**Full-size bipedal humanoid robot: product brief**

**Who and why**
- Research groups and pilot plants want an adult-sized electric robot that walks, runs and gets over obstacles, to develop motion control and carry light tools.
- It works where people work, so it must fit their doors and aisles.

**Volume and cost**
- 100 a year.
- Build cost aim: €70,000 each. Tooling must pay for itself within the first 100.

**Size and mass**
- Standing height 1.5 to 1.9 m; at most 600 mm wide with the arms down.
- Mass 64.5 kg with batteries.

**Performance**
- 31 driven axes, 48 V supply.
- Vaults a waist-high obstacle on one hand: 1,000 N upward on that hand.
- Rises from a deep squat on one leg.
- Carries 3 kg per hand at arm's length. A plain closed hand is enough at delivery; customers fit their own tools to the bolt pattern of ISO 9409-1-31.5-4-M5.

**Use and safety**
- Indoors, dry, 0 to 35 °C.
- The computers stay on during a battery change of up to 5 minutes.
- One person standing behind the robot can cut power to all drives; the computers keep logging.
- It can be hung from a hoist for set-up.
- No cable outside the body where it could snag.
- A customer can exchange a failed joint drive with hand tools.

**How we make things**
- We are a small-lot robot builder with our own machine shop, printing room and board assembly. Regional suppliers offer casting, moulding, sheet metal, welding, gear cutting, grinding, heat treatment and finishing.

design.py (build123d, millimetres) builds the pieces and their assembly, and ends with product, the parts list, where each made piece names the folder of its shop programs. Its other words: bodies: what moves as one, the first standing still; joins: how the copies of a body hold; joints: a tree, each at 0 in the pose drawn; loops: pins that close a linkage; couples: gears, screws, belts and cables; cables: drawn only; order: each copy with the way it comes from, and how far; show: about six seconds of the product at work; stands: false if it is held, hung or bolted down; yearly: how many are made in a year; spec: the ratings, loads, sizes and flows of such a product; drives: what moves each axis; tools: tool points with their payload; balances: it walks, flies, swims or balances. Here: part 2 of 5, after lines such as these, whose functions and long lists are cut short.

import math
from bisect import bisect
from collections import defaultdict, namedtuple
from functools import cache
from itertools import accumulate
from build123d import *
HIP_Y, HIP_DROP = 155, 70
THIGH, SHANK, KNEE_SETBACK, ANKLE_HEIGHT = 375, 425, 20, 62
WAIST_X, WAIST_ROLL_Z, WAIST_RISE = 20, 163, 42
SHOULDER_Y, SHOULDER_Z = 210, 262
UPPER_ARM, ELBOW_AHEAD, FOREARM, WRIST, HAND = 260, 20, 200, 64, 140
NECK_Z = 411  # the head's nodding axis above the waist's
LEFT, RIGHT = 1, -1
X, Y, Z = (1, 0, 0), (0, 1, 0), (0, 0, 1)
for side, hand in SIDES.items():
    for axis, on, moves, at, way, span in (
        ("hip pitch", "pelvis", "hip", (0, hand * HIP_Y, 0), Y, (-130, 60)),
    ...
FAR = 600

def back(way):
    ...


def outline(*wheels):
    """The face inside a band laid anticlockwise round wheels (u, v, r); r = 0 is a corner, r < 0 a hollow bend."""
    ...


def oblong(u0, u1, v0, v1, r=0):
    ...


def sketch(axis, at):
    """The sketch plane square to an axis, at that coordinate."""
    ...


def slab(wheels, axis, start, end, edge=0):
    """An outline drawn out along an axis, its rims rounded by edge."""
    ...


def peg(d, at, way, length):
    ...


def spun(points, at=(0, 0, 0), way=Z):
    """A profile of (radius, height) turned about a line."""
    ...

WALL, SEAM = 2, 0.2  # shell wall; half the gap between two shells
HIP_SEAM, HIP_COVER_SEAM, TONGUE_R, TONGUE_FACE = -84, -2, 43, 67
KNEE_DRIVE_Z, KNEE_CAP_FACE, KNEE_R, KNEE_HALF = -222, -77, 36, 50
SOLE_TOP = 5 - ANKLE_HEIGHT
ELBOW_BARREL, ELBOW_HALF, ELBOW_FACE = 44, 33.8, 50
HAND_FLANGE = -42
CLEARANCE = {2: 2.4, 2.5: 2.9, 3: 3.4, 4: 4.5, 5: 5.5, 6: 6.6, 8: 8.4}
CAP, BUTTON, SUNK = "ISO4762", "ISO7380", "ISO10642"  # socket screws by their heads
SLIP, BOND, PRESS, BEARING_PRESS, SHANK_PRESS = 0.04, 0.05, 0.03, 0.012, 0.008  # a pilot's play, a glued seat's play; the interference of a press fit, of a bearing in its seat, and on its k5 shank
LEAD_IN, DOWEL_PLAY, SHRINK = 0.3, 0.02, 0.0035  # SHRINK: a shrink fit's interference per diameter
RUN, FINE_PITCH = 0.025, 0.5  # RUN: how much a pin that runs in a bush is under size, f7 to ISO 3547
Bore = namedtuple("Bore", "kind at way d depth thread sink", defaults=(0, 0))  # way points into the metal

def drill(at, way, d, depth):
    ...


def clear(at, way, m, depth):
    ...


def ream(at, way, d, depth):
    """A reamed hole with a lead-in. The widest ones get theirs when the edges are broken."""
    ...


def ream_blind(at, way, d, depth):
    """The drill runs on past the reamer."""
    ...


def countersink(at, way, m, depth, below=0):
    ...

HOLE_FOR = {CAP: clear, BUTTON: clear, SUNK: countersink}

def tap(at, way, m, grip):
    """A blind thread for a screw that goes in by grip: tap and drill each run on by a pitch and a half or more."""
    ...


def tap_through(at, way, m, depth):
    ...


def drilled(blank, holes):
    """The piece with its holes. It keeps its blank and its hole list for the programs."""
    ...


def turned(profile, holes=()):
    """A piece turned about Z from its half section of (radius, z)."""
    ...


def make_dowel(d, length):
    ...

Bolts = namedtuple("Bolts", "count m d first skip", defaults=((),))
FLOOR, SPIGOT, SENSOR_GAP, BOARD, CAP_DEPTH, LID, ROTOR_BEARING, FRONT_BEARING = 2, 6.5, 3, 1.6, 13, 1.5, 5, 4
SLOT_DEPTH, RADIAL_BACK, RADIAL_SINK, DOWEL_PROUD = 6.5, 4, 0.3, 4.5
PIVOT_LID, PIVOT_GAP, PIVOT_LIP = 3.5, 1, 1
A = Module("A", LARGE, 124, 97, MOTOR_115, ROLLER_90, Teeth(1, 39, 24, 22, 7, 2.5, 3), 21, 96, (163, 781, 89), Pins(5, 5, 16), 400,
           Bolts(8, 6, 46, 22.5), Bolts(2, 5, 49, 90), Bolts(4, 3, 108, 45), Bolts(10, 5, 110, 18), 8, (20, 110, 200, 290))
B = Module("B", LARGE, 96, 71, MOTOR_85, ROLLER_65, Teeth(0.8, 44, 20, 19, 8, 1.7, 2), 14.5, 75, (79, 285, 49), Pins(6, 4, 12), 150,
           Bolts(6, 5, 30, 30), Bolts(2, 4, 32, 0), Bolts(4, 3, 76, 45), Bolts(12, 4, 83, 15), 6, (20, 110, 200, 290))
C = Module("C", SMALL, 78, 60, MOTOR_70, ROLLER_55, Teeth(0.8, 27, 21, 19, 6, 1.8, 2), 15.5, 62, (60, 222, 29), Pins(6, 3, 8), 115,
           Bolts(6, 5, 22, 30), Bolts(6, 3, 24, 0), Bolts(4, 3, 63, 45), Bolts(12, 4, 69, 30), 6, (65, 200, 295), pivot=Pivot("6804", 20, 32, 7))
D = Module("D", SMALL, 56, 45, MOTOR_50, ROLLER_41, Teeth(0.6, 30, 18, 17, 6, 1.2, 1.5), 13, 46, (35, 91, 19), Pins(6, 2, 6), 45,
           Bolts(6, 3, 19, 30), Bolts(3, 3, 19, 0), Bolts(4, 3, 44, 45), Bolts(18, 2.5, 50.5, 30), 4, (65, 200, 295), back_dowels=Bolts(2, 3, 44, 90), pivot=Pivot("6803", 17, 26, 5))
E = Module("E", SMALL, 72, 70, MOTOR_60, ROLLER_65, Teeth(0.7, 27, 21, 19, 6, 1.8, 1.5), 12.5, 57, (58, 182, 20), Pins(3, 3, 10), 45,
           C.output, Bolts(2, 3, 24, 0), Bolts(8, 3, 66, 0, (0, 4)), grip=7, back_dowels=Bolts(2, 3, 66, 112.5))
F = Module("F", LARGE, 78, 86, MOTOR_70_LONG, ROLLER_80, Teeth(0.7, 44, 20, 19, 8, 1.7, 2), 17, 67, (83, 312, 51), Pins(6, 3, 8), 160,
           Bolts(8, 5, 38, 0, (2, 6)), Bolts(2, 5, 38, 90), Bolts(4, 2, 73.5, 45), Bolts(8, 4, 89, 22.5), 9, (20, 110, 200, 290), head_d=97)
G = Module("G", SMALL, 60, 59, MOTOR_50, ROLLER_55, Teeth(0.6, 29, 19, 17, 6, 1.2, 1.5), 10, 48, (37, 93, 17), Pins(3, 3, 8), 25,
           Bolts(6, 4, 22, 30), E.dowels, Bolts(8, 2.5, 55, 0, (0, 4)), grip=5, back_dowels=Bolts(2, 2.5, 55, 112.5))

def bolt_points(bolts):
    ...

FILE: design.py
# ---------------------------------------------------------------- where the modules sit, each in the link that holds its housing
class Seat(namedtuple("Seat", "m face way slot hold cheek hold_screw cheek_screw every", defaults=(CAP, CAP, 1))):
    """A module's size, the middle of its output face, the way that face looks, and the way of its outer cable slot.
    hold: how thick the link is that holds its housing; cheek: how thick the link on its flange; and the screws of each.
    every: a link that doesn't pry at its ring has a screw in only every second or third thread of the housing."""

    @property
    def at(self):
        return Plane(self.face, self.slot, self.way).location

    @property
    def out(self):
        """The output flange's own frame: its holes lie square to the link, however the housing is turned."""
        return Plane(self.face, Y if self.way[0] else X, self.way).location

    def spot(self, x, y, z):
        return tuple((self.at * Pos(x, y, z)).position)

    def points(self, bolts, z):
        return [tuple(((self.out if bolts is self.m.output or bolts is self.m.dowels else self.at) * Pos(u, v, z)).position) for u, v in bolt_points(bolts)]

    def moved(self, *by):
        return self._replace(face=tuple(Vector(self.face) + Vector(by)))

    def mirrored(self, hand):
        return Seat(self.m, *((x, hand * y, z) for x, y, z in self[1:4]), *self[4:])

    @property
    def level(self):
        """The coordinate of the output face along the module's axis."""
        return sum(p * abs(w) for p, w in zip(self.face, self.way))

    @property
    def ring(self):
        """The two faces of the ring that carries the housing, along the module's axis."""
        return sorted(self.level + sum(self.way) * z for z in (self.m.mount_z, self.m.mount_z + self.m.sense * self.hold))


DECK, PELVIS_DECK = 7, 10
PELVIS_DECK_Z, MID_DECK_Z, TOP_DECK_Z, TORSO_BASE_Z = 65, 212, 302, 55
ANKLE_LEVER, KNEE_LEVER, KNEE_LEVER_ANGLE, ROD_Y = (-52, -5), 45, 25, 41.5
HIP_PITCH = Seat(A, (0, 90, 0), Y, (0.3, 0, 1), 8, 12)
WAIST_YAW = Seat(B, (0, 0, PELVIS_DECK_Z + PELVIS_DECK), back(Z), Y, 8, PELVIS_DECK, SUNK, SUNK)
WAIST_ROLL = Seat(B, (-57, 0, WAIST_ROLL_Z), X, (0, math.cos(math.radians(30)), -0.5), 10, 11, SUNK, BUTTON)  # the low heads clear the pitch drive
WAIST_PITCH = Seat(B, (0, B.length / 2, WAIST_RISE), Y, (-1, 0, -1), 10, 10, SUNK)
HIP_ROLL = Seat(A, (44, 0, -HIP_DROP), X, (0, -45, HIP_DROP), 13, 18, SUNK, SUNK)
HIP_YAW = Seat(F, (0, 0, HIP_SEAM), Z, back(Y), 12, 8, CAP, SUNK)
KNEE = Seat(A, (0, 13, KNEE_DRIVE_Z), Y, Z, 8, 8, CAP, SUNK)
UPPER_ANKLE, LOWER_ANKLE = Seat(C, (18, 25, -100), Y, Z, 6, 8, every=2), Seat(C, (30, -25, -185), back(Y), Z, 6, 8, every=2)
SHOULDER_PITCH = Seat(F, (0, 140, SHOULDER_Z), Y, X, 8, 12, SUNK)
SHOULDER_ROLL = Seat(F, (30, 0, 0), X, back(Y), 16, 16, CAP, SUNK)
SHOULDER_YAW = Seat(E, (0, 0, -123), back(Z), X, 10, 9)
ELBOW = Seat(C, (ELBOW_AHEAD, C.length / 2, -UPPER_ARM), Y, (-0.5, 0, math.sin(math.radians(60))), 8, 5)
TWIST = Seat(G, (-ELBOW_AHEAD, 0, -111), back(Z), Y, 7, 6)
WRIST_PITCH = Seat(D, (0, D.length / 2, 0), Y, (-0.6, 0, -0.8), 6, 6, CAP, SUNK)
WRIST_ROLL = Seat(D, (D.length / 2, 0, -WRIST), X, (0, -0.6, 0.8), 6, 9, CAP, SUNK)
NECK_YAW = Seat(D, (0, 0, TOP_DECK_Z + DECK + D.length), Z, back(X), DECK, 5)
NECK_PITCH = Seat(D, (0, D.length / 2, 0), Y, back(Z), 4, 5, every=3)

# The screws of the shells: where each enters its frame, the way its head looks, and the frame's thickness if the thread runs through.
Fix = namedtuple("Fix", "at out through", defaults=(0,))
FIX_FLOOR, FIX_SCREW, FIX_BOSS, FIX_WELL = 1.5, 6, 9.5, 6.4
TORSO_HALF, FLANK_Y, RAIL_X = 60, 65.5, 51
BRACE = 62.5, 67.5  # the two faces of the plate across the pelvis's front
PELVIS_FIX = {way: [Fix((x, y, PELVIS_DECK_Z + 4.5), (way, 0, 0), through) for y in (-40, 40)] for way, x, through in ((1, BRACE[1], BRACE[1] - BRACE[0]), (-1, -50, 0))}
BELT_FIX = {hand: [Fix((x, (hand or 1) * y, WAIST_YAW.ring[1]), Z, WAIST_YAW.hold) for x, y in spots] for hand, spots in ((LEFT, ((40, 46), (-52, 45))), (RIGHT, ((40, 46), (-52, 45))), (0, ((63, -12), (63, 12))))}
ABDOMEN_FIX = {way: [Fix((way * TORSO_HALF, y, TORSO_BASE_Z + 3), (way, 0, 0)) for y in (-30, 30)] for way in (1, -1)}
CHEST_FIX = {way: [Fix((way * RAIL_X, hand * (FLANK_Y + DECK), z), (0, hand, 0), DECK) for hand in (LEFT, RIGHT) for z in heights] for way, heights in ((1, (85,)), (-1, (85, 132)))}
CHEST_FIX[1] += [Fix((TORSO_HALF, hand * (FLANK_Y + DECK / 2), 124), X) for hand in (LEFT, RIGHT)]
DOOR_FIX = [Fix((-TORSO_HALF, hand * (FLANK_Y + DECK / 2), 160), back(X)) for hand in (LEFT, RIGHT)]
PANEL_FIX = {hand: [Fix((x, hand * SHOULDER_PITCH.ring[1], SHOULDER_Z), (0, hand, 0), SHOULDER_PITCH.hold) for x in (-54, 54)] for hand in (LEFT, RIGHT)}
COLLAR_FIX = [Fix((-30, y, TOP_DECK_Z + DECK), Z, DECK) for y in (-58, 58)]
HEAD_DECK_Z, HEAD_DECK_Y = 32, 35
HEAD_FIX = {way: [Fix((x, hand * HEAD_DECK_Y, HEAD_DECK_Z + 3), (0, hand, 0)) for hand in (LEFT, RIGHT)] for way, x in ((1, 24), (-1, -22))}
HIP_FIX = {1: [Fix((HIP_ROLL.ring[1], y, z), X) for y, z in ((-34, 10), (-6, -1))], -1: [Fix((HIP_ROLL.ring[0], y, z), back(X)) for y, z in ((-21, 4), (-41, 14))]}
HIP_FORK_FIX = {1: [Fix((HIP_ROLL.level + HIP_ROLL.cheek, hand * y, z), X) for hand in (LEFT, RIGHT) for y, z in ((24, 23), (24, -38))],
                -1: [Fix((-30, y, HIP_SEAM + 4), back(X)) for y in (-9, 9)]}
THIGH_HALF, POST_HALF, SHANK_HALF, STRAP = 10, 13, 20, (39, 46)  # STRAP: the two faces of the knee's outer strap
POST_FIX = {way: [Fix((x, way * POST_HALF, z), (0, way, 0)) for x, z in ((46, -164), (-45, -150))] for way in (1, -1)}
LOW_FIX, STRAP_FIX = {way: [Fix((32, way * THIGH_HALF, -289), (0, way, 0))] for way in (1, -1)}, [Fix((-8, STRAP[1], -298), Y, STRAP[1] - STRAP[0])]
SEAM_FIX = Fix((54, 0.5 + SEAM, -94), back(Y))  # this one goes from the thigh's inner shell into an insert in the outer
THIGH_FIX = {1: POST_FIX[1] + STRAP_FIX, -1: POST_FIX[-1] + LOW_FIX[-1] + [SEAM_FIX]}
SHANK_FIX = {way: [Fix((x, way * SHANK_HALF, z), (0, way, 0)) for x, z in ((36, -52), (42, -236), (KNEE_SETBACK + 1, -372))] for way in (1, -1)}
SHANK_HOLE = 3.6  # ISO 273 coarse: the shank shells are long, and sintering shrinks them unevenly
CALF_FIX = {way: [Fix((x, way * 50, z), (0, way, 0)) for x, z in ((32, -96), (38, -178))] for way in (1, -1)}
SHOULDER_CHEEK = 25  # half the side of the shoulder bracket's square cheek
SHOULDER_FIX = {way: [Fix((way * SHOULDER_CHEEK, -64, z), (way, 0, 0)) for z in (-18, 18)] for way in (1, -1)}
SHOULDER_FORK_FIX = {1: [Fix((SHOULDER_ROLL.level + SHOULDER_ROLL.cheek, y, -38), X, SHOULDER_ROLL.cheek) for y in (-11, 11)],
                     -1: [Fix((-E.d / 2, y, SHOULDER_YAW.level + E.length + SHOULDER_YAW.hold / 2), back(X)) for y in (-7, 7)]}
ARM_WEB, ARM_HALF, ARM_FLANGE, ARM_FLANGE_END = (16, 22), 22, 4.5, -17.5  # the upper arm's channel: the faces of its web, half its width, its flanges' thickness and edge
UPPER_ARM_FIX = {1: [Fix((-8, ARM_WEB[1], -146), Y, ARM_WEB[1] - ARM_WEB[0]), Fix((4, ELBOW.ring[1], -202), Y)],
                 -1: [Fix((10, ARM_WEB[0], -156), back(Y), ARM_WEB[1] - ARM_WEB[0]), Fix((11, ARM_WEB[0], -192), back(Y))]}
ELBOW_CHEEK, SECOND_CHEEK = 7, 5  # how thick the elbow fork's own cheek is, and the screwed-on cheeks of elbow and forearm
ELBOW_PIVOT, WRIST_PIVOT = (LID - PIVOT_LID - PIVOT_GAP - seat.level for seat in (ELBOW, WRIST_PITCH))  # the inner faces of those cheeks
ELBOW_FORK_FIX = {1: [Fix((x - ELBOW_AHEAD, ELBOW.level + ELBOW_CHEEK, -35), Y, ELBOW_CHEEK) for x in (-8, 10)],
                  -1: [Fix((x, ELBOW_PIVOT - SECOND_CHEEK, z), back(Y), SECOND_CHEEK) for x, z in ((-24, -24), (-7, -33))]}
FOREARM_TUBE, FOREARM_YOKE = (19, 20, 16), (-166.5, -155)  # the forearm frame's tube: half its depth, width and bore; the faces of the yoke at its end
FOREARM_FIX = {way: [Fix((way * x, way * FOREARM_TUBE[1], z), (0, way, 0), 8) for x, z in ((-10, -134), (10, -146))] for way in (1, -1)}
SADDLE = -14  # how far the wrist frame's saddle reaches back along its two drives
WRIST_FIX = {way: [Fix((x, y, -WRIST / 2), (0, way, 0)) for x in (-8, 9)] for way, y in ((1, WRIST_PITCH.ring[1]), (-1, SADDLE))}
CUFF_FIX = [Fix((WRIST_ROLL.level + WRIST_ROLL.cheek, y, -28), X, WRIST_ROLL.cheek) for y in (-8, 8)]


def fix_holes(*lists):
    return [tap_through(f.at, back(f.out), 3, f.through) if f.through else tap(f.at, back(f.out), 3, FIX_SCREW - FIX_FLOOR) for fixes in lists for f in fixes]


def on_flange(seat):
    """The pilot hole, dowel holes and screw holes of a link that lies on this module's output flange."""
    m, thick = seat.m, seat.cheek
    return [ream(seat.face, seat.way, m.core.pilot, thick), *(ream(p, seat.way, m.dowels.m + DOWEL_PLAY, thick) for p in seat.points(m.dowels, 0)),
            *(HOLE_FOR[seat.cheek_screw](p, back(seat.way), m.output.m, thick) for p in seat.points(m.output, thick))]


def ring_screws(seat):
    """The seats of the screws that hold a module in its link's ring, and the way they go in."""
    m = seat.m
    return seat.points(m.ring, m.mount_z + m.sense * seat.hold)[::seat.every], back(seat.way) if m.sense > 0 else seat.way


def round_nose(seat, beyond=0):
    """The bore and screw holes of a ring that carries this module by its shoulder or its head."""
    m, (spots, way) = seat.m, ring_screws(seat)
    bore = Bore("bore", seat.spot(0, 0, m.mount_z + seat.hold * (m.sense > 0)), back(seat.way), m.d if m.head_d else m.nose_d, seat.hold + beyond)
    return [bore, *(HOLE_FOR[seat.hold_screw](p, way, m.ring.m, seat.hold) for p in spots)]


def on_lid(seat):
    """The screw holes and dowel holes of a link that carries this module by its back."""
    m = seat.m
    return [*(HOLE_FOR[seat.hold_screw](p, seat.way, m.rear.m, seat.hold) for p in seat.points(m.rear, -m.length - seat.hold)),
            *(ream(p, back(seat.way), m.back_dowels.m + DOWEL_PLAY, seat.hold) for p in seat.points(m.back_dowels, -m.length))]


def plate(wheels, axis, start, end, mode=Mode.ADD):
    """Extrudes an outline, in the piece that is being built, between two coordinates along an axis."""
    extrude(sketch(axis, start) * outline(*wheels), end - start, axis, mode=mode)


def pocket(wheels, axis, start, end):
    plate(wheels, axis, start, end, Mode.SUBTRACT)


def rounded_pocket(wheels, axis, start, end, root):
    """A pocket whose walls run into its floor with a radius."""
    add(slab(wheels, axis, start, end, root), mode=Mode.SUBTRACT)


def corners(*points):
    return [(u, v, 0) for u, v in points]


def handed(piece, hand):
    """The left piece as drawn, or its mirror image."""
    if hand == LEFT:
        return piece
    twin = mirror(piece, Plane.XZ)
    if hasattr(piece, "blank"):
        twin.blank = mirror(piece.blank, Plane.XZ)
        twin.holes = [h._replace(at=(h.at[0], -h.at[1], h.at[2]), way=(h.way[0], -h.way[1], h.way[2])) for h in piece.holes]
    return twin


# ---------------------------------------------------------------- pelvis and waist frames
CHEEK_SCREWS = (-42, -28, 28, 42)
UPRIGHT_FOOT, UPRIGHT_SCREWS = 20, [(-85, -27), (-85, 27), (-76, -10), (-76, 10)]
UPRIGHT_DOWELS, UPRIGHT_DOWEL_LENGTH = [(-75, -28), (-75, 28)], 14  # they take the waist's yaw torque from the plate to the upright
YOKE_ROOT = 6.5  # the radius under the waist yoke's ring, where it meets the cheek
IMU_AT, IMU_SCREWS = (50, 0, PELVIS_DECK_Z), (-19, 19)
TIE_AT, TIE = (49.5, -49.5), 10
BRACE_FOOT, BRACE_SCREWS, BRACE_DOWELS, BRACE_TOP_SCREWS = -32, (-25, 8, 32, 57), (-4, 44), (-56, -8, 8, 56)


def make_pelvis_cheek():
    """Drawn for the left; the right one is the same piece, shifted across."""
    (y0, y1), r = HIP_PITCH.ring, A.d / 2
    with BuildPart() as cheek:
        plate([(0, 0, r), (*TIE_AT, 6), *corners((BRACE[0], BRACE_FOOT), (BRACE[0], PELVIS_DECK_Z), (-49, PELVIS_DECK_Z))], Y, y0, y1)
    holes, y = [*round_nose(HIP_PITCH), clear((TIE_AT[0], y1, TIE_AT[1]), back(Y), 5, y1 - y0)], (y0 + y1) / 2
    holes += [tap((BRACE[0], y, z), back(X), 5, 7) for z in BRACE_SCREWS] + [ream_blind((BRACE[0], y, z), back(X), 5 - PRESS, 7) for z in BRACE_DOWELS]
    return drilled(cheek.part, holes + [tap((x, y, PELVIS_DECK_Z), back(Z), 5, 6) for x in CHEEK_SCREWS])


def make_pelvis_brace():
    """A shear web across the front of deck and cheeks. Its dowels take the hips' roll moments."""
    (x0, x1), (y0, y1), top = BRACE, HIP_PITCH.ring, PELVIS_DECK_Z + PELVIS_DECK
    with BuildPart() as brace:
        plate(oblong(-y1 - 2, y1 + 2, BRACE_FOOT, top, 4), X, x0, x1)
        pocket(oblong(8 - y0, y0 - 8, BRACE_FOOT + 8, PELVIS_DECK_Z - 5, 10), X, x0 + 2, x1)
    edges = [hand * (y0 + y1) / 2 for hand in (LEFT, RIGHT)]
    holes = [countersink((x1, y, z), back(X), 5, x1 - x0) for y in edges for z in BRACE_SCREWS] + [ream((x0, y, z), X, 5 + DOWEL_PLAY, x1 - x0) for y in edges for z in BRACE_DOWELS]
    return drilled(brace.part, holes + [countersink((x1, y, top - PELVIS_DECK / 2), back(X), 4, x1 - x0) for y in BRACE_TOP_SCREWS] + fix_holes(PELVIS_FIX[1]))


def make_pelvis_tie():
    """It closes the pelvis's frame below the hip drives."""
    (x, z), y = TIE_AT, HIP_PITCH.ring[0]
    with BuildPart() as tie:
        plate(oblong(x - TIE / 2, x + TIE / 2, -y, y), Z, z - TIE / 2, z + TIE / 2)
    return drilled(tie.part, [tap((x, hand * y, z), (0, -hand, 0), 5, 8) for hand in (LEFT, RIGHT)])


def make_pelvis_deck():
    (y0, y1), z0, z1 = HIP_PITCH.ring, PELVIS_DECK_Z, PELVIS_DECK_Z + PELVIS_DECK
    with BuildPart() as deck:
        plate(oblong(-50, BRACE[0], -y1 - 3, y1 + 3, 6), Z, z0, z1)
    holes = [countersink((x, hand * (y0 + y1) / 2, z1), back(Z), 5, PELVIS_DECK) for x in CHEEK_SCREWS for hand in (LEFT, RIGHT)]
    holes += [tap_through((IMU_AT[0], y, z0), Z, 3, PELVIS_DECK) for y in IMU_SCREWS] + [tap((BRACE[0], y, (z0 + z1) / 2), back(X), 4, 7) for y in BRACE_TOP_SCREWS]
    return drilled(deck.part, holes + on_flange(WAIST_YAW.moved(WAIST_X, 0, 0)) + fix_holes(PELVIS_FIX[-1]))


def make_waist_plate():
    (z0, z1), x0 = WAIST_YAW.ring, WAIST_ROLL.ring[0] - UPRIGHT_FOOT
    with BuildPart() as base:
        plate([(x0 + 6, -36, 6), (-52, -45, 7), (40, -46, 7), (63, -12, 7), (63, 12, 7), (40, 46, 7), (-52, 45, 7), (x0 + 6, 36, 6)], Z, z0, z1)
    holes = [countersink((x, y, z0), Z, 5, z1 - z0) for x, y in UPRIGHT_SCREWS] + [ream((x, y, z1), back(Z), 5 + DOWEL_PLAY, z1 - z0) for x, y in UPRIGHT_DOWELS]
    return drilled(base.part, round_nose(WAIST_YAW) + holes + fix_holes(*BELT_FIX.values()))


def make_waist_upright():
    z0, (x0, x1) = WAIST_YAW.ring[1], WAIST_ROLL.ring
    with BuildPart() as upright:
        plate([(0, WAIST_ROLL_Z, B.d / 2), *corners((-34, z0), (34, z0))], X, x0, x1)
        plate(oblong(-34, 34, z0, z0 + 12), X, x0 - UPRIGHT_FOOT, x0)
    holes = [tap_through((x, y, z0), Z, 5, 12) for x, y in UPRIGHT_SCREWS] + [ream((x, y, z0), Z, 5 - PRESS, 12) for x, y in UPRIGHT_DOWELS]
    return drilled(upright.part, round_nose(WAIST_ROLL) + holes)


def make_waist_yoke():
    """Its cheek carries the waist's yaw torque in bending. It is hollowed for the pitch drive, and its lower edge slants, to clear the yaw drive in a full roll."""
    (y0, y1), x0, x1 = WAIST_PITCH.ring, WAIST_ROLL.level, WAIST_ROLL.level + WAIST_ROLL.cheek
    r, low, high = 22, -10, 36
    with BuildPart() as yoke:
        plate([(0, 0, r), *corners((y1, -r), (y1, high), (10, high))], X, x0, x1)
        pocket([(0, WAIST_RISE, B.d / 2 + 0.5)], Y, -r, y0)
        plate([(0, WAIST_RISE, B.d / 2), *corners((x0, high), (x0, -r), (x1, -r)), (x1 + YOKE_ROOT, -16, -YOKE_ROOT)], Y, y0, y1)
        plate([(0, 0, r), *corners((y1, low), (y1, FAR), (-r, FAR))], X, x0, FAR, Mode.INTERSECT)
    return drilled(yoke.part, on_flange(WAIST_ROLL.moved(0, 0, -WAIST_ROLL_Z)) + round_nose(WAIST_PITCH))


# ---------------------------------------------------------------- torso and neck frames
FLANK_SCREWS, DECK_SCREWS, PACK_EAR_Z, COMPUTER_EAR_Z = (-51, -17, 17, 51), (-32, 32), 108, (152, 196)
POWER_BOARD, POWER_CORNER, POWER_HOLES, POWER_SPACER = (108, 126), 3, [(x, y) for x in (-44, 44) for y in (-49, 49)], 6
POWER_AT = (4, 0, MID_DECK_Z - POWER_SPACER)
CONTROLLER_SCREWS, EYE_AT, LIDAR_AT = [(x, y) for x in (-56, 56) for y in (-44, 44)], (-30, 90), (62, 0, TOP_DECK_Z)
Fan = namedtuple("Fan", "side thick pitch hole hub")
REAR_FAN, SINK_FAN = Fan(60, 25, 50, 4.3, 31), Fan(40, 28, 32, 3.5, 22)
ARM_CABLE_HOLE, NECK_CABLE_X, DECK_END = (40, 81), 24, 38
ARCH_HALF, ARCH_FEET, ARCH_SCREWS, RESISTOR_Z, RESISTOR_SCREWS = 65, (-58, 58), (-58, -36, 36, 58), 284, (-47, 47)
BAR, BAR_SCREWS, CONNECTOR_Z, CONNECTOR_SCREWS = (45, 53), (146, 162), 154, (-13, 13)  # the bar that carries the main pack's connector


def make_torso_base():
    y0, z0, z1 = WAIST_PITCH.level, TORSO_BASE_Z, TORSO_BASE_Z + 8
    with BuildPart() as base:
        plate([(0, 0, 23), (46, z0 - 9, -9), *corners((48, z0), (48, z1), (-48, z1), (-48, z0)), (-46, z0 - 9, -9)], Y, y0, y0 + WAIST_PITCH.cheek)
        plate(oblong(-TORSO_HALF, TORSO_HALF, -FLANK_Y - DECK, FLANK_Y + DECK, 4), Z, z0, z1)
        pocket(oblong(-40, 40, -54, -8, 10), Z, z0 + 3, z1)
    holes = [clear((x, hand * (FLANK_Y + DECK / 2), z0), Z, 4, 8) for x in FLANK_SCREWS for hand in (LEFT, RIGHT)]
    return drilled(base.part, holes + on_flange(WAIST_PITCH.moved(0, 0, -WAIST_RISE)) + fix_holes(*ABDOMEN_FIX.values()))


def make_torso_flank():
    """Drawn for the left; the right one is the same piece, shifted across."""
    y, z0 = FLANK_Y + DECK / 2, TORSO_BASE_Z + 8
    with BuildPart() as flank:
        plate(oblong(-TORSO_HALF, TORSO_HALF, z0, MID_DECK_Z), Y, FLANK_Y, FLANK_Y + DECK)
        pocket([(-36, z0 + 20, 8), (36, z0 + 20, 8), (36, z0 + 92, 8)], Y, FLANK_Y, FLANK_Y + DECK)
        pocket([(-36, z0 + 52, 8), (36, z0 + 128, 8), (-36, z0 + 128, 8)], Y, FLANK_Y, FLANK_Y + DECK)
    holes = [tap((x, y, z), way, 4, 7) for x in FLANK_SCREWS for z, way in ((z0, Z), (MID_DECK_Z, back(Z)))]
    holes += [tap((way * TORSO_HALF, y, PACK_EAR_Z), (-way, 0, 0), 4, 6) for way in (1, -1)] + [tap((TORSO_HALF, y, z), back(X), 3, 5) for z in COMPUTER_EAR_Z]
    holes += [clear((sum(BAR) / 2, FLANK_Y, z), Y, 4, DECK) for z in BAR_SCREWS]
    return drilled(flank.part, holes + fix_holes([f for f in CHEST_FIX[1] + CHEST_FIX[-1] + DOOR_FIX if f.at[1] > 0]))


def make_connector_bar():
    (x0, x1), (z0, z1) = BAR, BAR_SCREWS
    with BuildPart() as bar:
        plate(oblong(-FLANK_Y, FLANK_Y, z0 - 4, z1 + 4), X, x0, x1)
        for hand in (LEFT, RIGHT):
            pocket([(hand * y, CONNECTOR_Z, 7) for y in (28, 46)], X, x0, x1)
    holes = [tap(((x0 + x1) / 2, hand * FLANK_Y, z), (0, -hand, 0), 4, 7) for z in BAR_SCREWS for hand in (LEFT, RIGHT)]
    return drilled(bar.part, holes + [clear((x1, y, CONNECTOR_Z), back(X), 3, x1 - x0) for y in CONNECTOR_SCREWS])


def make_deck_arch():
    """It straddles the motion controller, and holds the top deck against the shoulders' pull."""
    z0, z1 = MID_DECK_Z + DECK, TOP_DECK_Z
    with BuildPart() as arch:
        plate(oblong(-ARCH_HALF, ARCH_HALF, z0, z1), X, -DECK / 2, DECK / 2)
        pocket([*corners((-51.5, z0 - 1), (51.5, z0 - 1)), (44.5, z0 + 37, 7), (0, z1 - 21, 7), (-44.5, z0 + 37, 7)], X, -DECK / 2, DECK / 2)
    holes = [tap((0, y, z0), Z, 5, 9) for y in ARCH_FEET] + [tap((0, y, z1), back(Z), 4, 7) for y in ARCH_SCREWS]
    return drilled(arch.part, holes + [tap_through((DECK / 2, y, RESISTOR_Z), back(X), 3, DECK) for y in RESISTOR_SCREWS])


def shoulder_taps(z):
    return [tap((x, hand * SHOULDER_PITCH.ring[0], z + DECK / 2), (0, -hand, 0), 4, 8) for x in DECK_SCREWS for hand in (LEFT, RIGHT)]


def make_mid_deck():
    y, z0, z1 = SHOULDER_PITCH.ring[0], MID_DECK_Z, MID_DECK_Z + DECK
    with BuildPart() as deck:
        plate(corners((-DECK_END, -y), (DECK_END, -y), (TORSO_HALF, -75), (TORSO_HALF, 75), (DECK_END, y), (-DECK_END, y), (-TORSO_HALF, 75), (-TORSO_HALF, -75)), Z, z0, z1)
        pocket(oblong(-46, 52, -38, 38, 8), Z, z0, z1)
        for hand in (LEFT, RIGHT):
            pocket([(-20, hand * 86, 9), (ARM_CABLE_HOLE[0], hand * ARM_CABLE_HOLE[1], 6.5)], Z, z0, z1)
    holes = [clear((x, hand * (FLANK_Y + DECK / 2), z1), back(Z), 4, DECK) for x in FLANK_SCREWS for hand in (LEFT, RIGHT)]
    holes += [tap_through((x, y, z1), back(Z), 3, DECK) for x, y in CONTROLLER_SCREWS + [(POWER_AT[0] + x, y) for x, y in POWER_HOLES]]
    holes += [tap((-TORSO_HALF, hand * REAR_FAN.pitch / 2, z0 + DECK / 2), X, 3, 5) for hand in (LEFT, RIGHT)] + [clear((0, y, z0), Z, 5, DECK) for y in ARCH_FEET]
    return drilled(deck.part, holes + shoulder_taps(z0))


def make_top_deck():
    y, z0, z1 = SHOULDER_PITCH.ring[0], TOP_DECK_Z, TOP_DECK_Z + DECK
    with BuildPart() as deck:
        plate([(-DECK_END, -y, 0), (DECK_END, -y, 0), (LIDAR_AT[0], -24, 7), (LIDAR_AT[0], 24, 7), (DECK_END, y, 0), (-DECK_END, y, 0), (EYE_AT[0], EYE_AT[1], 11), (EYE_AT[0], -EYE_AT[1], 11)], Z, z0, z1)
        for hand in (LEFT, RIGHT):
            pocket([(17, hand * 36, 7), (42, hand * 36, 7), (17, hand * 88, 7)][::hand], Z, z0, z1)
    holes = [tap_through((EYE_AT[0], hand * EYE_AT[1], z1), back(Z), 8, DECK) for hand in (LEFT, RIGHT)]
    holes += [tap_through((LIDAR_AT[0], hand * 24, z0), Z, 3, DECK) for hand in (LEFT, RIGHT)] + [drill((way * NECK_CABLE_X, 0, z1), back(Z), 12, DECK) for way in (1, -1)]
    holes += [clear((0, y, z1), back(Z), 4, DECK) for y in ARCH_SCREWS]
    return drilled(deck.part, holes + on_lid(NECK_YAW) + shoulder_taps(z0) + fix_holes(COLLAR_FIX))


def make_shoulder_plate():
    """Drawn for the left; the right one is the same piece, turned about."""
    y0, y1 = SHOULDER_PITCH.ring
    low, high, x, ear = MID_DECK_Z + DECK / 2, TOP_DECK_Z + DECK / 2, DECK_SCREWS[1], PANEL_FIX[LEFT][1].at[0]
    with BuildPart() as shoulder:
        plate([(-x, low, 7), (x, low, 7), (ear, SHOULDER_Z, 6), (x, high, 7), (-x, high, 7), (-ear, SHOULDER_Z, 6)], Y, y0, y1)
    holes = [countersink((x, y1, z), back(Y), 4, y1 - y0) for x in DECK_SCREWS for z in (low, high)]
    return drilled(shoulder.part, holes + round_nose(SHOULDER_PITCH) + fix_holes(PANEL_FIX[LEFT]))


def make_neck_bracket():
    (y0, y1), z0 = NECK_PITCH.ring, NECK_YAW.level - NECK_Z
    with BuildPart() as bracket:
        plate([(0, 0, 15), *corners((15, y1), (-15, y1))], Z, z0, z0 + NECK_YAW.cheek)
        plate([(0, 0, D.d / 2), *corners((-16, z0), (16, z0))], Y, y0, y1)
    return drilled(bracket.part, on_flange(NECK_YAW.moved(0, 0, -NECK_Z)) + round_nose(NECK_PITCH))


CAMERA_AT, CAMERA_SCREWS, MICROPHONE_AT = (58, 0, HEAD_DECK_Z + 9), (-22.5, 22.5), (-6, 0, HEAD_DECK_Z + 6)


def make_head_carrier():
    y0, z0, z1 = NECK_PITCH.level, HEAD_DECK_Z, HEAD_DECK_Z + 6
    with BuildPart() as carrier:
        plate([(0, 0, 15), *corners((15, z0), (-15, z0))], Y, y0, y0 + NECK_PITCH.cheek)
        plate(oblong(-32, 66, -HEAD_DECK_Y, HEAD_DECK_Y, 5), Z, z0, z1)
        plate(oblong(50, 66, -30, 30), Z, z1, CAMERA_AT[2])
        pocket(oblong(22, 44, -20, 20, 7), Z, z0, z1)
    holes = [clear((CAMERA_AT[0], y, z0), Z, 3, CAMERA_AT[2] - z0) for y in CAMERA_SCREWS] + [tap_through((MICROPHONE_AT[0] + x, 0, z1), back(Z), 3, 6) for x in (-16, 16)]
    return drilled(carrier.part, holes + on_flange(NECK_PITCH) + fix_holes(*HEAD_FIX.values()))


# ---------------------------------------------------------------- leg frames and linkages
KNEE_PIN, LINK_PIN, LINK_THICK, PITCH_PIN, ROLL_PIN = 16, 20, 12, 10, 8
KNEE_PIN_LENGTH, PITCH_PIN_LENGTH, ROLL_PIN_LENGTH, PIN_ROOT = 40.5, 40, 18.5, 0.5
LINK_PIN_NOSE, LINK_PIN_HEAD, LINK_BOSS, LINK_EYE, LINK_WAIST = 18, 22, 15.5, 17, 7
STUB, STRAP_EYE = 18, 15
THRUST_WASHER, THRUST_SUNK, BUSH_FLANGE = (18, 32, 1.5), 1.1, {PITCH_PIN: 18, ROLL_PIN: 15}  # the knee's washers lie so deep in the thigh
CHEEK_THICK, CHEEK_BOLTS, CHEEK_DOWEL = 5.5, (4, 5, 6), 14  # CHEEK_BOLTS: which of the drive's flange screws also hold the outer cheek
POST, STRAP_SCREWS = (39.5, 52.5), [(-24, -289), (-21, -310)]
KNEE_AT, ANKLE_AT = (-KNEE_SETBACK, -THIGH), (KNEE_SETBACK, -SHANK)
LEVER_AT = (KNEE_LEVER * math.sin(math.radians(KNEE_LEVER_ANGLE)), KNEE_LEVER * math.cos(math.radians(KNEE_LEVER_ANGLE)))
LINK_LENGTH, LINK_Y = math.dist(KNEE_AT, (0, KNEE_DRIVE_Z)), KNEE.level + KNEE.cheek + 0.1
CHEEK_IN = KNEE.cheek + LINK_THICK + 0.2
CHEEK_OUT, CHEEK_SPOTS = CHEEK_IN + CHEEK_THICK, [bolt_points(A.output)[k] for k in CHEEK_BOLTS]
CROSS = (31.8, 23, 20)
SHANK_FORKS = [(THIGH_HALF + THRUST_WASHER[2] - THRUST_SUNK + 0.1, -52, 70, 8.5), (CROSS[1] / 2 + 1.1, -SHANK - 35, -SHANK + 36, 8.5)]  # half width, ends, corner radius
LUG_X, BALL_HALF, ROD_END_LENGTH, ROD_GRIP = (17, 25.5), 8.5, 36, 13
FOOT_TOP, FOOT_RIB, HIP_CHEEK_FRONT, FORK_HALF, FORK_ROOT, FORK_CABLE_Z = SOLE_TOP + 8, 12, 35, 39, 5, -72
HIP_CHEEK = [(0, 0, 32), (2, -46, 16), (8, -90, -18), *corners((27, -86), (HIP_CHEEK_FRONT, -86), (HIP_CHEEK_FRONT, 20)), (28.5, 26.5, -6.5)]
HEEL_WEB, HEEL_ROOT = -8, 6.2
BLOCK_SCREWS, SHOE_SCREWS = [(x, y) for x in (-28, 12) for y in (-13, 13)], [(70, 0), (128, -18), (128, 18)]

def make_hip_bracket(hand):
    """Its cheek runs on down beside the roll drive, and blends into the ring past the drive's axis, so that the pitch torque enters the ring over a long seam."""
    y0, (x0, x1), roll, r = HIP_PITCH.level - HIP_Y, HIP_ROLL.ring, -HIP_DROP, A.d / 2
    with BuildPart() as bracket:
        plate(HIP_CHEEK, Y, y0, y0 + HIP_PITCH.cheek)
        pocket([(0, roll, r + 0.1)], X, -40, x0)
        plate([(0, roll, r), *corners((-36, 20), (-r, 20))], X, x0, x1)
        plate([*corners((-55, -86), (y0, -85), (y0, -86)), (-62, -88.5, -2.5), (-56.5, -95, 0)], X, x0, HIP_CHEEK_FRONT)  # the root where the cheek ends on the ring
    return handed(drilled(bracket.part, on_flange(HIP_PITCH.moved(0, -HIP_Y, 0)) + round_nose(HIP_ROLL) + fix_holes(*HIP_FIX.values())), hand)


def make_hip_fork():
    """Foot and upright are equally thick. The cable passes through the foot's middle, under the root, into the recess for the screws."""
    x0, x1, z1, half, rear = HIP_ROLL.level, HIP_ROLL.level + HIP_ROLL.cheek, HIP_SEAM + HIP_ROLL.cheek, FORK_HALF, HIP_FORK_FIX[-1][0].at[0]
    with BuildPart() as fork:
        plate([(0, 0, half - 2), *corners((-half, z1 + FORK_ROOT), (-half, HIP_SEAM), (half, HIP_SEAM), (half, z1 + FORK_ROOT))], X, rear, x1)
        rounded_pocket(oblong(-60, 60, z1, 60, 10), X, rear - 10, x0, FORK_ROOT)
        plate([(rear + 10, -12, 10), (22, 20 - half, 20), *corners((x1, -half), (x1, half)), (22, half - 20, 20), (rear + 10, 12, 10)], Z, HIP_SEAM, half, Mode.INTERSECT)
        pocket([(0, 0, 25.5), *corners((-60, 40), (-60, -40))], Z, HIP_SEAM + HIP_YAW.cheek, z1)
        pocket(oblong(-3.7, 3.7, FORK_CABLE_Z - 4, 0, 3.6), X, x1 - 3.5, x1)  # cable way
        pocket(oblong(-3.7, 3.7, FORK_CABLE_Z - 4, FORK_CABLE_Z + 11, 3.6), X, x1 - 8.5, x1)
    holes = on_flange(HIP_ROLL.moved(0, 0, HIP_DROP)) + on_flange(HIP_YAW) + [drill((x1, 0, FORK_CABLE_Z), back(X), 7.5, x1 - 24)]
    return drilled(fork.part, holes + fix_holes(*HIP_FORK_FIX.values()))


def make_thigh_frame():
    """The same piece in both legs: the knee drive goes in from either side. Two posts carry the ring that the hip yaw drive's head sits on."""
    (under, top), r, (y0, y1), (near, far), corner = HIP_YAW.ring, A.d / 2, KNEE.ring, POST, 8.5
    window, foot = near - corner, -156
    with BuildPart() as frame:
        plate([(0, 0, F.head_d / 2), *corners((far, -POST_HALF), (far, POST_HALF)), (0, 0, F.head_d / 2), *corners((-far, POST_HALF), (-far, -POST_HALF))], Z, under, top)
        plate([*corners((far, under), (-far, under), (-far, -170)), (0, KNEE_DRIVE_Z, r + 2), (-92, -325, -64), (*KNEE_AT, 18), (0, KNEE_DRIVE_Z, r + 2), (far, -170, 0)], Y, -THIGH_HALF, THIGH_HALF)
        for way in (1, -1):
            plate(oblong(*sorted((way * window, way * far)), -170, under), Y, -POST_HALF, POST_HALF)
        pocket([(window, under - corner, corner), (-window, under - corner, corner), (-window, foot, corner), (0, KNEE_DRIVE_Z, -r - 2), (window, foot, corner)], Y, -POST_HALF, POST_HALF)
        for web, way in ((y1, 1), (y0, -1)):
            pocket([(0, KNEE_DRIVE_Z, r + 0.5)], Y, web, way * POST_HALF)
            pocket([(-5, -298, 6), (-9, -338, 6), (8, -298, 6)], Y, web / 2, way * THIGH_HALF)
            pocket([(*KNEE_AT, THRUST_WASHER[1] / 2 + 0.2)], Y, way * (THIGH_HALF - THRUST_SUNK), way * THIGH_HALF)
    holes = round_nose(KNEE) + round_nose(HIP_YAW, corner) + [ream((KNEE_AT[0], THIGH_HALF - THRUST_SUNK, KNEE_AT[1]), back(Y), KNEE_PIN + 2, 2 * (THIGH_HALF - THRUST_SUNK))]
    holes += [tap_through((x, THIGH_HALF, z), back(Y), 5, 2 * THIGH_HALF) for x, z in STRAP_SCREWS]
    return drilled(frame.part, holes + fix_holes(*POST_FIX.values(), *LOW_FIX.values()))


def flat_on(seat):
    """The seat as a crank sees it."""
    return seat._replace(face=(0, 0, 0), way=Z, slot=X)


def make_knee_crank():
    with BuildPart() as crank:
        plate([(0, 0, 32), (KNEE_LEVER, 0, LINK_BOSS)], Z, 0, KNEE.cheek)
    holes = [ream((0, way * CHEEK_DOWEL, KNEE.cheek), back(Z), 5 + DOWEL_PLAY, KNEE.cheek) for way in (1, -1)]
    return drilled(crank.part, on_flange(flat_on(KNEE)) + holes + [ream((KNEE_LEVER, 0, KNEE.cheek), back(Z), LINK_PIN_NOSE - PRESS, KNEE.cheek)])


def make_knee_cheek(hand, stub=STUB - RUN):
    """It makes a fork of the crank, and its mirror image one of the shank's lever. Its foot stands clear of the link's swing, and its stub runs in the strap."""
    foot = [(u, v, 8) for u, v in CHEEK_SPOTS]
    with BuildPart() as cheek:
        plate([(10, -6, 6), *foot], Z, KNEE.cheek, CHEEK_IN)
        plate([(KNEE_LEVER, 0, LINK_BOSS), (0, 0, 14), *foot], Z, CHEEK_IN, CHEEK_OUT)
        plate([(0, 0, stub / 2)], Z, CHEEK_OUT, STRAP[1] - KNEE.level)
    holes = [countersink((u, v, CHEEK_OUT), back(Z), A.output.m, CHEEK_OUT - KNEE.cheek) for u, v in CHEEK_SPOTS] + [ream_blind((0, -CHEEK_DOWEL, KNEE.cheek), Z, 5 - PRESS, 8)]
    return handed(drilled(cheek.part, holes + [Bore("bore", (KNEE_LEVER, 0, CHEEK_OUT), back(Z), LINK_PIN_HEAD - PRESS, CHEEK_THICK)]), hand)


def make_knee_strap(hand):
    """The outer bearing of both the crank and the knee: the link pulls between it and the thigh frame."""
    (y0, y1), ends = STRAP, ((0, KNEE_DRIVE_Z), KNEE_AT)
    with BuildPart() as strap:
        plate([(*ends[0], STRAP_EYE), (*STRAP_SCREWS[0], 7), (-90, -330, -60), (*ends[1], STRAP_EYE)], Y, y0, y1)
        plate([(x, z, 6.5) for x, z in STRAP_SCREWS], Y, THIGH_HALF, y0)
    holes = [ream((x, y1, z), back(Y), STUB + 2, y1 - y0) for x, z in ends] + [countersink((x, y1, z), back(Y), 5, y1 - THIGH_HALF) for x, z in STRAP_SCREWS]
    return handed(drilled(strap.part, holes + fix_holes(STRAP_FIX)), hand)


def make_knee_link():
    with BuildPart() as link:
        waist = [(u, LINK_WAIST + 20, -20) for u in (27, LINK_LENGTH - 27)]
        plate([(0, 0, LINK_EYE), *((u, -v, r) for u, v, r in waist), (LINK_LENGTH, 0, LINK_EYE), *waist[::-1]], Z, 0, LINK_THICK)
    return drilled(link.part, [Bore("bore", (x, 0, LINK_THICK), back(Z), LINK_PIN + 2, LINK_THICK) for x in (0, LINK_LENGTH)])


def make_link_pin():
    """Its nose is pressed into the crank or the lever and its head into the outer cheek; the link runs between them."""
    nose, journal, head, c = LINK_PIN_NOSE / 2, (LINK_PIN - RUN) / 2, LINK_PIN_HEAD / 2, 0.5
    return turned([(0, c), (nose - c, c), (nose, 2 * c), (nose, KNEE.cheek), (journal - c, KNEE.cheek), (journal, KNEE.cheek + c), (journal, CHEEK_IN),
                   (head - c, CHEEK_IN), (head, CHEEK_IN + c), (head, CHEEK_OUT), (0, CHEEK_OUT)])


def make_headed_pin(d, length):
    """The face under its head is at z = 0."""
    r, c, head = (d - RUN) / 2, 0.5, d / 2 + 2.5
    with BuildPart() as pin:
        add(turned(profile := [(0, -length), (r - c, -length), (r, c - length), (r, 0), (head, 0), (head, 2), (0, 2)]))
        fillet(pin.edges().filter_by_position(Axis.Z, 0, 0).sort_by(SortBy.LENGTH)[0], PIN_ROOT)
    result = pin.part
    result.profile = profile
    return result


def on_lever(u, v):
    """Where a point of the crank's cheek falls on the shank's lever."""
    return (LEVER_AT[0] * u - LEVER_AT[1] * v) / KNEE_LEVER, (LEVER_AT[1] * u + LEVER_AT[0] * v) / KNEE_LEVER


def make_shank_frame(hand):
    r, (ax, az), pad, bolts = C.d / 2, ANKLE_AT, KNEE.level + KNEE.cheek, [on_lever(u, v) for u, v in CHEEK_SPOTS]
    upper, lower = ((seat.face[0], seat.face[2]) for seat in (UPPER_ANKLE, LOWER_ANKLE))
    with BuildPart() as frame:
        plate([(0, 0, 18), (-22, -44, -22), (*upper, r + 4), (*lower, r + 4), (-64, -262, -70), (ax, az, 13), (127, -266, -80), (*lower, r + 4), (*upper, r + 4), (*LEVER_AT, LINK_BOSS)], Y, -SHANK_HALF, SHANK_HALF)
        plate([(*LEVER_AT, LINK_BOSS - 2), (0, 0, 14), (*bolts[0], 5.5), (*bolts[1], 9), (*bolts[2], 9)], Y, SHANK_HALF, pad)
        for half, z0, z1, corner in SHANK_FORKS:
            pocket(oblong(-half, half, z0, z1, corner), X, -40, 80)
        for seat, centre, way in ((UPPER_ANKLE, upper, 1), (LOWER_ANKLE, lower, -1)):
            inner, outer = seat.ring[::way]
            pocket([(*centre, r + 0.3)], Y, outer, way * SHANK_HALF)
            pocket([(*centre, r + 0.3)], Y, inner, -way * SHANK_HALF)
            pocket([(ax + 3, -246, 12), (ax + 0.5, -356, 8.5)], Y, way * 2, way * SHANK_HALF)
    holes = round_nose(UPPER_ANKLE) + round_nose(LOWER_ANKLE) + fix_holes(*SHANK_FIX.values())
    holes += [ream((x, -SHANK_HALF, z), Y, d - RUN - PRESS, depth) for x, z, d, depth in ((0, 0, KNEE_PIN, pad + SHANK_HALF), (ax, az, PITCH_PIN, 2 * SHANK_HALF))]
    holes += [ream((x, pad, z), back(Y), d, pad - SHANK_FORKS[0][0]) for (x, z), d in ((LEVER_AT, LINK_PIN_NOSE - PRESS), (on_lever(0, -CHEEK_DOWEL), 5 + DOWEL_PLAY))]
    holes += [tap_through((x, pad, z), back(Y), A.output.m, pad - SHANK_FORKS[0][0]) for x, z in bolts]
    return handed(drilled(frame.part, holes), hand)


def make_ankle_crank():
    reach, thick = math.hypot(*ANKLE_LEVER), UPPER_ANKLE.cheek
    with BuildPart() as crank:
        plate([(0, 0, 16), (reach, 0, 8)], Z, 0, thick)
    return drilled(crank.part, on_flange(flat_on(UPPER_ANKLE)) + [tap_through((reach, 0, thick), back(Z), 8, thick)])


def rod_span(seat):
    """From ball to ball: crank and heel lever are alike, so it is the way from the drive's axis to the ankle's."""
    return math.dist((seat.face[0], seat.face[2]), ANKLE_AT)


def rod_length(seat):
    return round(rod_span(seat) - 2 * (ROD_END_LENGTH - ROD_GRIP))


def make_ankle_rod(seat):
    return make_dowel(8, rod_length(seat))


def make_ankle_cross():
    x, y, z = (v / 2 for v in CROSS)
    with BuildPart() as cross:
        plate(oblong(-x, x, -z, z, 3), Y, -y, y)
    return drilled(cross.part, [ream((0, y, 0), back(Y), PITCH_PIN + 2, 2 * y), *(ream((way * x, 0, 0), (-way, 0, 0), ROLL_PIN - RUN - PRESS, x - 4) for way in (1, -1))])


def make_ankle_block():
    """A web joins the two posts that the rods pull on, and a rib ties it to the rear lug; both stop under the way of the rear roll pin."""
    heel, base, (x, z), lug, r = ROD_Y - BALL_HALF, FOOT_TOP + 10, ANKLE_LEVER, 8.5, 9
    with BuildPart() as ankle:
        plate(oblong(x - r, LUG_X[1], -20, 20), Z, FOOT_TOP, base)
        plate([*corners((x - r, -20), (x + r, -20)), (x + r + HEEL_ROOT, -lug - HEEL_ROOT, -HEEL_ROOT), *corners((-LUG_X[0], -lug), (-LUG_X[0], lug)),
               (x + r + HEEL_ROOT, lug + HEEL_ROOT, -HEEL_ROOT), *corners((x + r, 20), (x - r, 20))], Z, base, HEEL_WEB)
        for way in (1, -1):
            plate(oblong(*sorted(way * u for u in LUG_X), -lug, lug), Z, base, lug)
            plate([(x, z, r), *corners((x - r, HEEL_WEB - 5), (x + r, HEEL_WEB - 5))], Y, way * 7.5, way * 20)
            plate([(x, z, r)], Y, way * 20, way * (heel - 2))
            plate([(x, z, r - 1.5)], Y, way * (heel - 2), way * heel)  # the rod's eye tilts over this step
    holes = [ream((way * LUG_X[1], 0, 0), (-way, 0, 0), ROLL_PIN + 2, LUG_X[1] - LUG_X[0]) for way in (1, -1)]
    holes += [tap((x, way * heel, z), (0, -way, 0), 8, 13) for way in (1, -1)]
    return drilled(ankle.part, holes + [tap_through((u, v, FOOT_TOP), Z, 6, 10) for u, v in BLOCK_SCREWS])


def make_foot_plate():
    """Two ribs beside the ankle block carry the forefoot's bending at push-off."""
    with BuildPart() as foot:
        plate([(-44, 0, 28), (10, -98, -70), (122, -3, 39), (122, 3, 39), (10, 98, -70)], Z, SOLE_TOP, FOOT_TOP)
        for hand in (LEFT, RIGHT):
            plate([(x, hand * 24, 3.5) for x in (-34, 112)], Z, FOOT_TOP, FOOT_TOP + FOOT_RIB)
    holes = [countersink((x, y, SOLE_TOP), Z, 6, 8) for x, y in BLOCK_SCREWS] + [countersink((x, y, SOLE_TOP), Z, 3, 8) for x, y in SHOE_SCREWS]
    return drilled(foot.part, holes)


SOLE_OUTLINE = [(-44, 0, 35), (2, -137, -100), (118, -2, 53), (134, 0, 45), (118, 2, 53), (2, 137, -100)]


def make_sole():
    with BuildPart() as sole:
        plate(SOLE_OUTLINE, Z, -ANKLE_HEIGHT, SOLE_TOP)
        for spots, m in ((BLOCK_SCREWS, 6), (SHOE_SCREWS, 3)):  # the screws come out through it
            for x, y in spots:
                pocket([(x, y, 1.25 * m)], Z, -ANKLE_HEIGHT, SOLE_TOP)
    return sole.part


# ---------------------------------------------------------------- arm frames, the same in both arms
HAND_PLATE, HAND_BOLTS = 9, Bolts(4, 5, 31.5, 45)  # ISO 9409-1-31.5-4-M5
FIST_SEAT = 8  # how far below the bracket the heads of the fist's screws sit
SHOULDER_ROOT, HAND_ROOT = 3, 3
ELBOW_RIB = -35, -5  # the rib that joins the elbow fork's two cheeks, behind the barrel
# What holds each second cheek: its screws and its dowels.
ELBOW_JOINT = [(-30, -42), (-10, -51)], [(-30, -51), (-20, -49)]
WRIST_JOINT = [(x, sum(FOREARM_YOKE) / 2) for x in (-10, 10)], [(x, sum(FOREARM_YOKE) / 2) for x in (-2.6, 2.6)]
CHEEK_GRIP, CHEEK_DOWEL_LENGTH = 9, 10


def make_shoulder_bracket():
    y0, (x0, x1), half = SHOULDER_PITCH.level - SHOULDER_Y, SHOULDER_ROLL.ring, SHOULDER_CHEEK
    y1 = y0 + SHOULDER_PITCH.cheek
    with BuildPart() as bracket:
        plate(oblong(-half, half, -half, half, 4), Y, y0, y1)
        plate([(0, 0, F.head_d / 2), (-45.5, half + 6.2, -6.2), *corners((y0, half), (y0, -half)), (-45.5, -half - 6.2, -6.2)], X, x0, x1)
        pocket(oblong(y1, -45, -9.5, 9.5, 6.2), X, x0, x1)  # cable way
    pilot, *bolts = on_flange(SHOULDER_PITCH.moved(0, -SHOULDER_Y, -SHOULDER_Z))
    return drilled(bracket.part, [pilot._replace(depth=pilot.depth + 4), *bolts, *round_nose(SHOULDER_ROLL), *fix_holes(*SHOULDER_FIX.values())])


def make_shoulder_fork():
    x0, x1, z0, r = SHOULDER_ROLL.level, SHOULDER_ROLL.level + SHOULDER_ROLL.cheek, SHOULDER_YAW.level + E.length, E.d / 2
    z1, half = z0 + SHOULDER_YAW.hold, 26
    with BuildPart() as fork:
        plate([(0, 0, half + 1), (9 - half, z1 + 9, 9), *corners((-15, z0), (15, z0)), (half - 9, z1 + 9, 9)], X, x0, x1)
        plate([*corners((-r, 11), (-r, -11)), (0, 0, r), *corners((x0, 1 - half), (x0, half - 1)), (0, 0, r)], Z, z0, z1 + SHOULDER_ROOT)
        rounded_pocket(oblong(-50, x0, -50, 50, 5), Z, z1, z1 + 10, SHOULDER_ROOT)
        pocket(oblong(-3.2, 3.2, z0 - 10, 0, 3.1), X, x1 - 3.5, x1)  # cable way
        pocket(oblong(-3.2, 3.2, z0 - 10, -50, 3.1), X, x1 - 8, x1)
    return drilled(fork.part, on_flange(SHOULDER_ROLL) + on_lid(SHOULDER_YAW) + fix_holes(*SHOULDER_FORK_FIX.values()))


def make_upper_arm_frame():
    """A channel from the yaw flange down to the elbow drive's ring."""
    (y0, y1), (w0, w1), z1, elbow, r, half = ELBOW.ring, ARM_WEB, SHOULDER_YAW.level, (ELBOW_AHEAD, -UPPER_ARM), C.d / 2, ARM_HALF
    with BuildPart() as frame:
        plate(oblong(-half, half, -238, z1), Y, ARM_FLANGE_END, w1)
        pocket(oblong(ARM_FLANGE - half, half - ARM_FLANGE, -260, z1 - SHOULDER_YAW.cheek, 3.2), Y, ARM_FLANGE_END, w0)
        pocket([(*elbow, r + 0.4)], Y, ARM_FLANGE_END, y0)
        plate([(2, -186, 13), (-8, -230, 8), (*elbow, r), (29, -213, -8)], Y, y0, y1)
    return drilled(frame.part, on_flange(SHOULDER_YAW) + round_nose(ELBOW) + fix_holes(*UPPER_ARM_FIX.values()))


def cheek_holes(joint, y):
    """The threads and dowel holes for a second cheek, in the face that it lies on."""
    return [*(tap((x, y, z), Y, 4, CHEEK_GRIP) for x, z in joint[0]), *(ream_blind((x, y, z), Y, 3 - PRESS, CHEEK_DOWEL_LENGTH - DOWEL_PROUD) for x, z in joint[1])]


def second_cheek(pivot, joint, y, z, foot, fixes=()):
    """It closes a fork behind the drive, and carries the bearing for the stub of the drive's lid."""
    eye, outer = pivot.d / 2 + 4, y - pivot.width - PIVOT_LIP
    with BuildPart() as cheek:
        plate([(0, z, eye), *foot], Y, y - SECOND_CHEEK, y)
        plate([(0, z, eye)], Y, outer, y)
        pocket([(0, z, pivot.d / 2 - 1.2)], Y, outer, y)
    seat = Bore("seat", (0, y, z), back(Y), pivot.d - BEARING_PRESS, pivot.width)
    holes = [*(countersink((u, y - SECOND_CHEEK, v), Y, 4, SECOND_CHEEK) for u, v in joint[0]), *(ream((u, y, v), back(Y), 3 + DOWEL_PLAY, SECOND_CHEEK) for u, v in joint[1])]
    return drilled(cheek.part, [seat, *holes, *fix_holes(fixes)])


def make_elbow_fork():
    """Its own cheek takes the elbow's torque; a rib carries the load across to the second."""
    y0, y1, z0, x, r, (rear, front) = ELBOW.level, ELBOW.level + ELBOW_CHEEK, TWIST.level + G.length, -ELBOW_AHEAD, G.d / 2, ELBOW_RIB
    z1 = z0 + TWIST.hold
    with BuildPart() as fork:
        plate(oblong(rear, front, z1, -31), Y, ELBOW_PIVOT, y0)
        pocket([(0, 0, ELBOW_BARREL + 1.5)], Y, ELBOW_PIVOT, y0)
        pocket([(front, z1 + 8.5, 8.5)], Y, ELBOW_PIVOT, y0)  # the rib runs out onto the foot
        plate([(0, 0, 23), *corners((rear, -31), (rear, z1), (front, z1)), (front + 10, z1 + 7, -10)], Y, y0, y1)
        plate([*corners((rear, ELBOW_PIVOT), (front, ELBOW_PIVOT)), (x, 0, r), *corners((front, y1), (rear, y1)), (x, 0, r)], Z, z0, z1)
        pocket([(0, 0, 15.6)], Y, y0 + ELBOW.cheek, y1)  # for the screws' heads
        pocket(oblong(x - 3.2, x + 3.2, z0 - 10, -28, 3.1), Y, y1 - 3.5, y1)  # cable way
    return drilled(fork.part, on_flange(ELBOW.moved(-ELBOW_AHEAD, 0, UPPER_ARM)) + on_lid(TWIST) + cheek_holes(ELBOW_JOINT, ELBOW_PIVOT) + fix_holes(ELBOW_FORK_FIX[1]))


def make_elbow_cheek():
    (rear, front), z0 = ELBOW_RIB, TWIST.level + G.length - 0.5
    return second_cheek(C.pivot, ELBOW_JOINT, ELBOW_PIVOT, 0, [(rear + 4, -31, 4), (rear + 4, z0 + 4, 4), (front - 3, z0 + 4, 4)], ELBOW_FORK_FIX[-1])


def make_forearm_frame():
    """A tube from the twist flange to a yoke, which spans the wrist."""
    (deep, wide, bore), (z0, z1), top, y0, half = FOREARM_TUBE, FOREARM_YOKE, TWIST.level, WRIST_PITCH.level, 15
    y1 = y0 + WRIST_PITCH.cheek
    with BuildPart() as frame:
        plate(oblong(-deep, deep, -wide, wide, 6), Z, z1, top)
        plate([*corners((-half, WRIST_PIVOT), (half, WRIST_PIVOT)), (deep - 6, 6 - wide, 6), (deep - 6, wide - 6, 6), *corners((half, y0), (half, y1), (-half, y1), (-half, y0)),
               (6 - deep, wide - 6, 6), (6 - deep, 6 - wide, 6)], Z, z0, z1)
        plate([(0, -FOREARM, half), *corners((half, z0), (-half, z0))], Y, y0, y1)
        pocket([(0, 0, bore)], Z, z0, top - TWIST.cheek)
        pocket(oblong(-3.2, 3.2, -149, -134, 3.1), Y, bore - 1, wide)  # cable way
        pocket(oblong(-3.2, 3.2, -178, -145, 3.1), Y, y1 - 3.5, y1)
    holes = on_flange(TWIST.moved(ELBOW_AHEAD, 0, 0)) + on_flange(WRIST_PITCH.moved(0, 0, -FOREARM))
    return drilled(frame.part, holes + cheek_holes(WRIST_JOINT, WRIST_PIVOT) + fix_holes(*FOREARM_FIX.values()))


def make_forearm_cheek():
    return second_cheek(D.pivot, WRIST_JOINT, WRIST_PIVOT, -FOREARM, [(way * 11.5, FOREARM_YOKE[1] - 4, 4) for way in (1, -1)])


def make_wrist_frame():
    """Two rings, square to each other, and a saddle that fills the room between their drives."""
    (near, far), r, reach = WRIST_PITCH.ring, D.d / 2, 10
    z0, z1 = -WRIST / 2 - reach, -WRIST / 2 + reach
    with BuildPart() as frame:
        plate(oblong(SADDLE, far, SADDLE, far), Z, z0, z1)
        pocket([(0, 0, r + 0.3)], Y, SADDLE, near)
        pocket([(0, -WRIST, r + 0.3)], X, SADDLE, near)
        plate([(0, 0, r), *corners((SADDLE, z1 - 5), (far, z1 - 5), (far, z1))], Y, near, far)
        plate([(0, -WRIST, r), *corners((far, z0), (far, z0 + 5), (SADDLE, z0 + 5))], X, near, far)
    return drilled(frame.part, round_nose(WRIST_PITCH) + round_nose(WRIST_ROLL) + fix_holes(*WRIST_FIX.values()))


def make_hand_bracket():
    x0, x1, z1, half = WRIST_ROLL.level, WRIST_ROLL.level + WRIST_ROLL.cheek, HAND_FLANGE + HAND_PLATE, 15.5
    with BuildPart() as bracket:
        plate([(0, 0, 19), *corners((-half, z1 + 4), (-half, HAND_FLANGE), (half, HAND_FLANGE), (half, z1 + 4))], X, x0, x1)
        plate([(0, 0, 23), *corners((x0 - 4, -half), (x0, -half), (x0, half), (x0 - 4, half))], Z, HAND_FLANGE, z1)
        fillet(bracket.edges().filter_by(Axis.Y).filter_by(lambda edge: (edge.center() - Vector(x0, 0, z1)).length < 0.1), HAND_ROOT)
    holes = [tap_through((u, v, HAND_FLANGE), Z, HAND_BOLTS.m, HAND_PLATE) for u, v in bolt_points(HAND_BOLTS)]
    holes += [ream((0, 0, HAND_FLANGE), Z, 20, HAND_PLATE), ream((-HAND_BOLTS.d / 2, 0, HAND_FLANGE), Z, 5, HAND_PLATE)]  # a tool's centring and its pin
    return drilled(bracket.part, holes + on_flange(WRIST_ROLL.moved(0, 0, WRIST)) + fix_holes(CUFF_FIX))


# ---------------------------------------------------------------- shells, cut from the skin
CAP_THICK, CAP_SINK, INSERT_LENGTH = 2.2, 0.7, {3: 5}
COLLAR = [(285, 68, 80), (345, 135, 112)]  # the cone that parts it from the chest: height and half axes
SIDE_PANEL, ABDOMEN_Z, DOOR = [(0, SHOULDER_Z - 1, 71), (0, 192, 46)], 63.1, oblong(-80, 80, 40, 177, 10)
ABDOMEN_FRONT = [(54, ABDOMEN_Z), (84, 107)]  # in front, the abdomen rises along this line to its full height
CHEST_GROOVE, CHEST_PORTS = (102.3, 29, 168), (95, 248)  # the groove's floor, half length and height; the y and z of a small hole on either side
LIDAR_Z, STOP_Z, STOP_SEAT, PORT_Z, PORT_X = 290, 194, -101, 284, -97
VISOR = oblong(-42, 42, CAMERA_AT[2] + 2, CAMERA_AT[2] + 23, 9)
FAN_Z, LAMP_AT = MID_DECK_Z + DECK / 2 + REAR_FAN.pitch / 2, (93.7, 0, 124)  # the lamp lies in a shallow seat on the belt's front


def wells(fixes, depth, hole=CLEARANCE[3]):
    return [spun([(0, -4), (hole / 2, -4), (hole / 2, FIX_FLOOR), (FIX_WELL / 2, FIX_FLOOR), (FIX_WELL / 2, depth), (0, depth)], f.at, f.out) for f in fixes]


def hollowed(skin, fixes, cuts=(), pads=(), boss=70, hole=CLEARANCE[3]):
    """A link's skin as a wall, with a boss and a well for each screw, pads behind it where it must be thicker, and openings."""
    bosses = [peg(FIX_BOSS, f.at, f.out, boss) for f in fixes]
    with BuildPart() as wall:
        add(skin(), clean=False)
        add(skin(WALL).cut(*bosses, *pads), mode=Mode.SUBTRACT, clean=False)
        for cut in (*cuts, wells(fixes, boss + 4, hole)):
            add(cut, mode=Mode.SUBTRACT, clean=False)
    return wall.part


def part_of(wall, region, *others):
    """What lies of a wall in a region, less the regions of its neighbours."""
    with BuildPart() as shell:
        add(wall, clean=False)
        add(region, mode=Mode.INTERSECT, clean=False)
        for other in others:
            add(other, mode=Mode.SUBTRACT, clean=False)
    return Part([max(shell.solids(), key=lambda solid: solid.volume)])
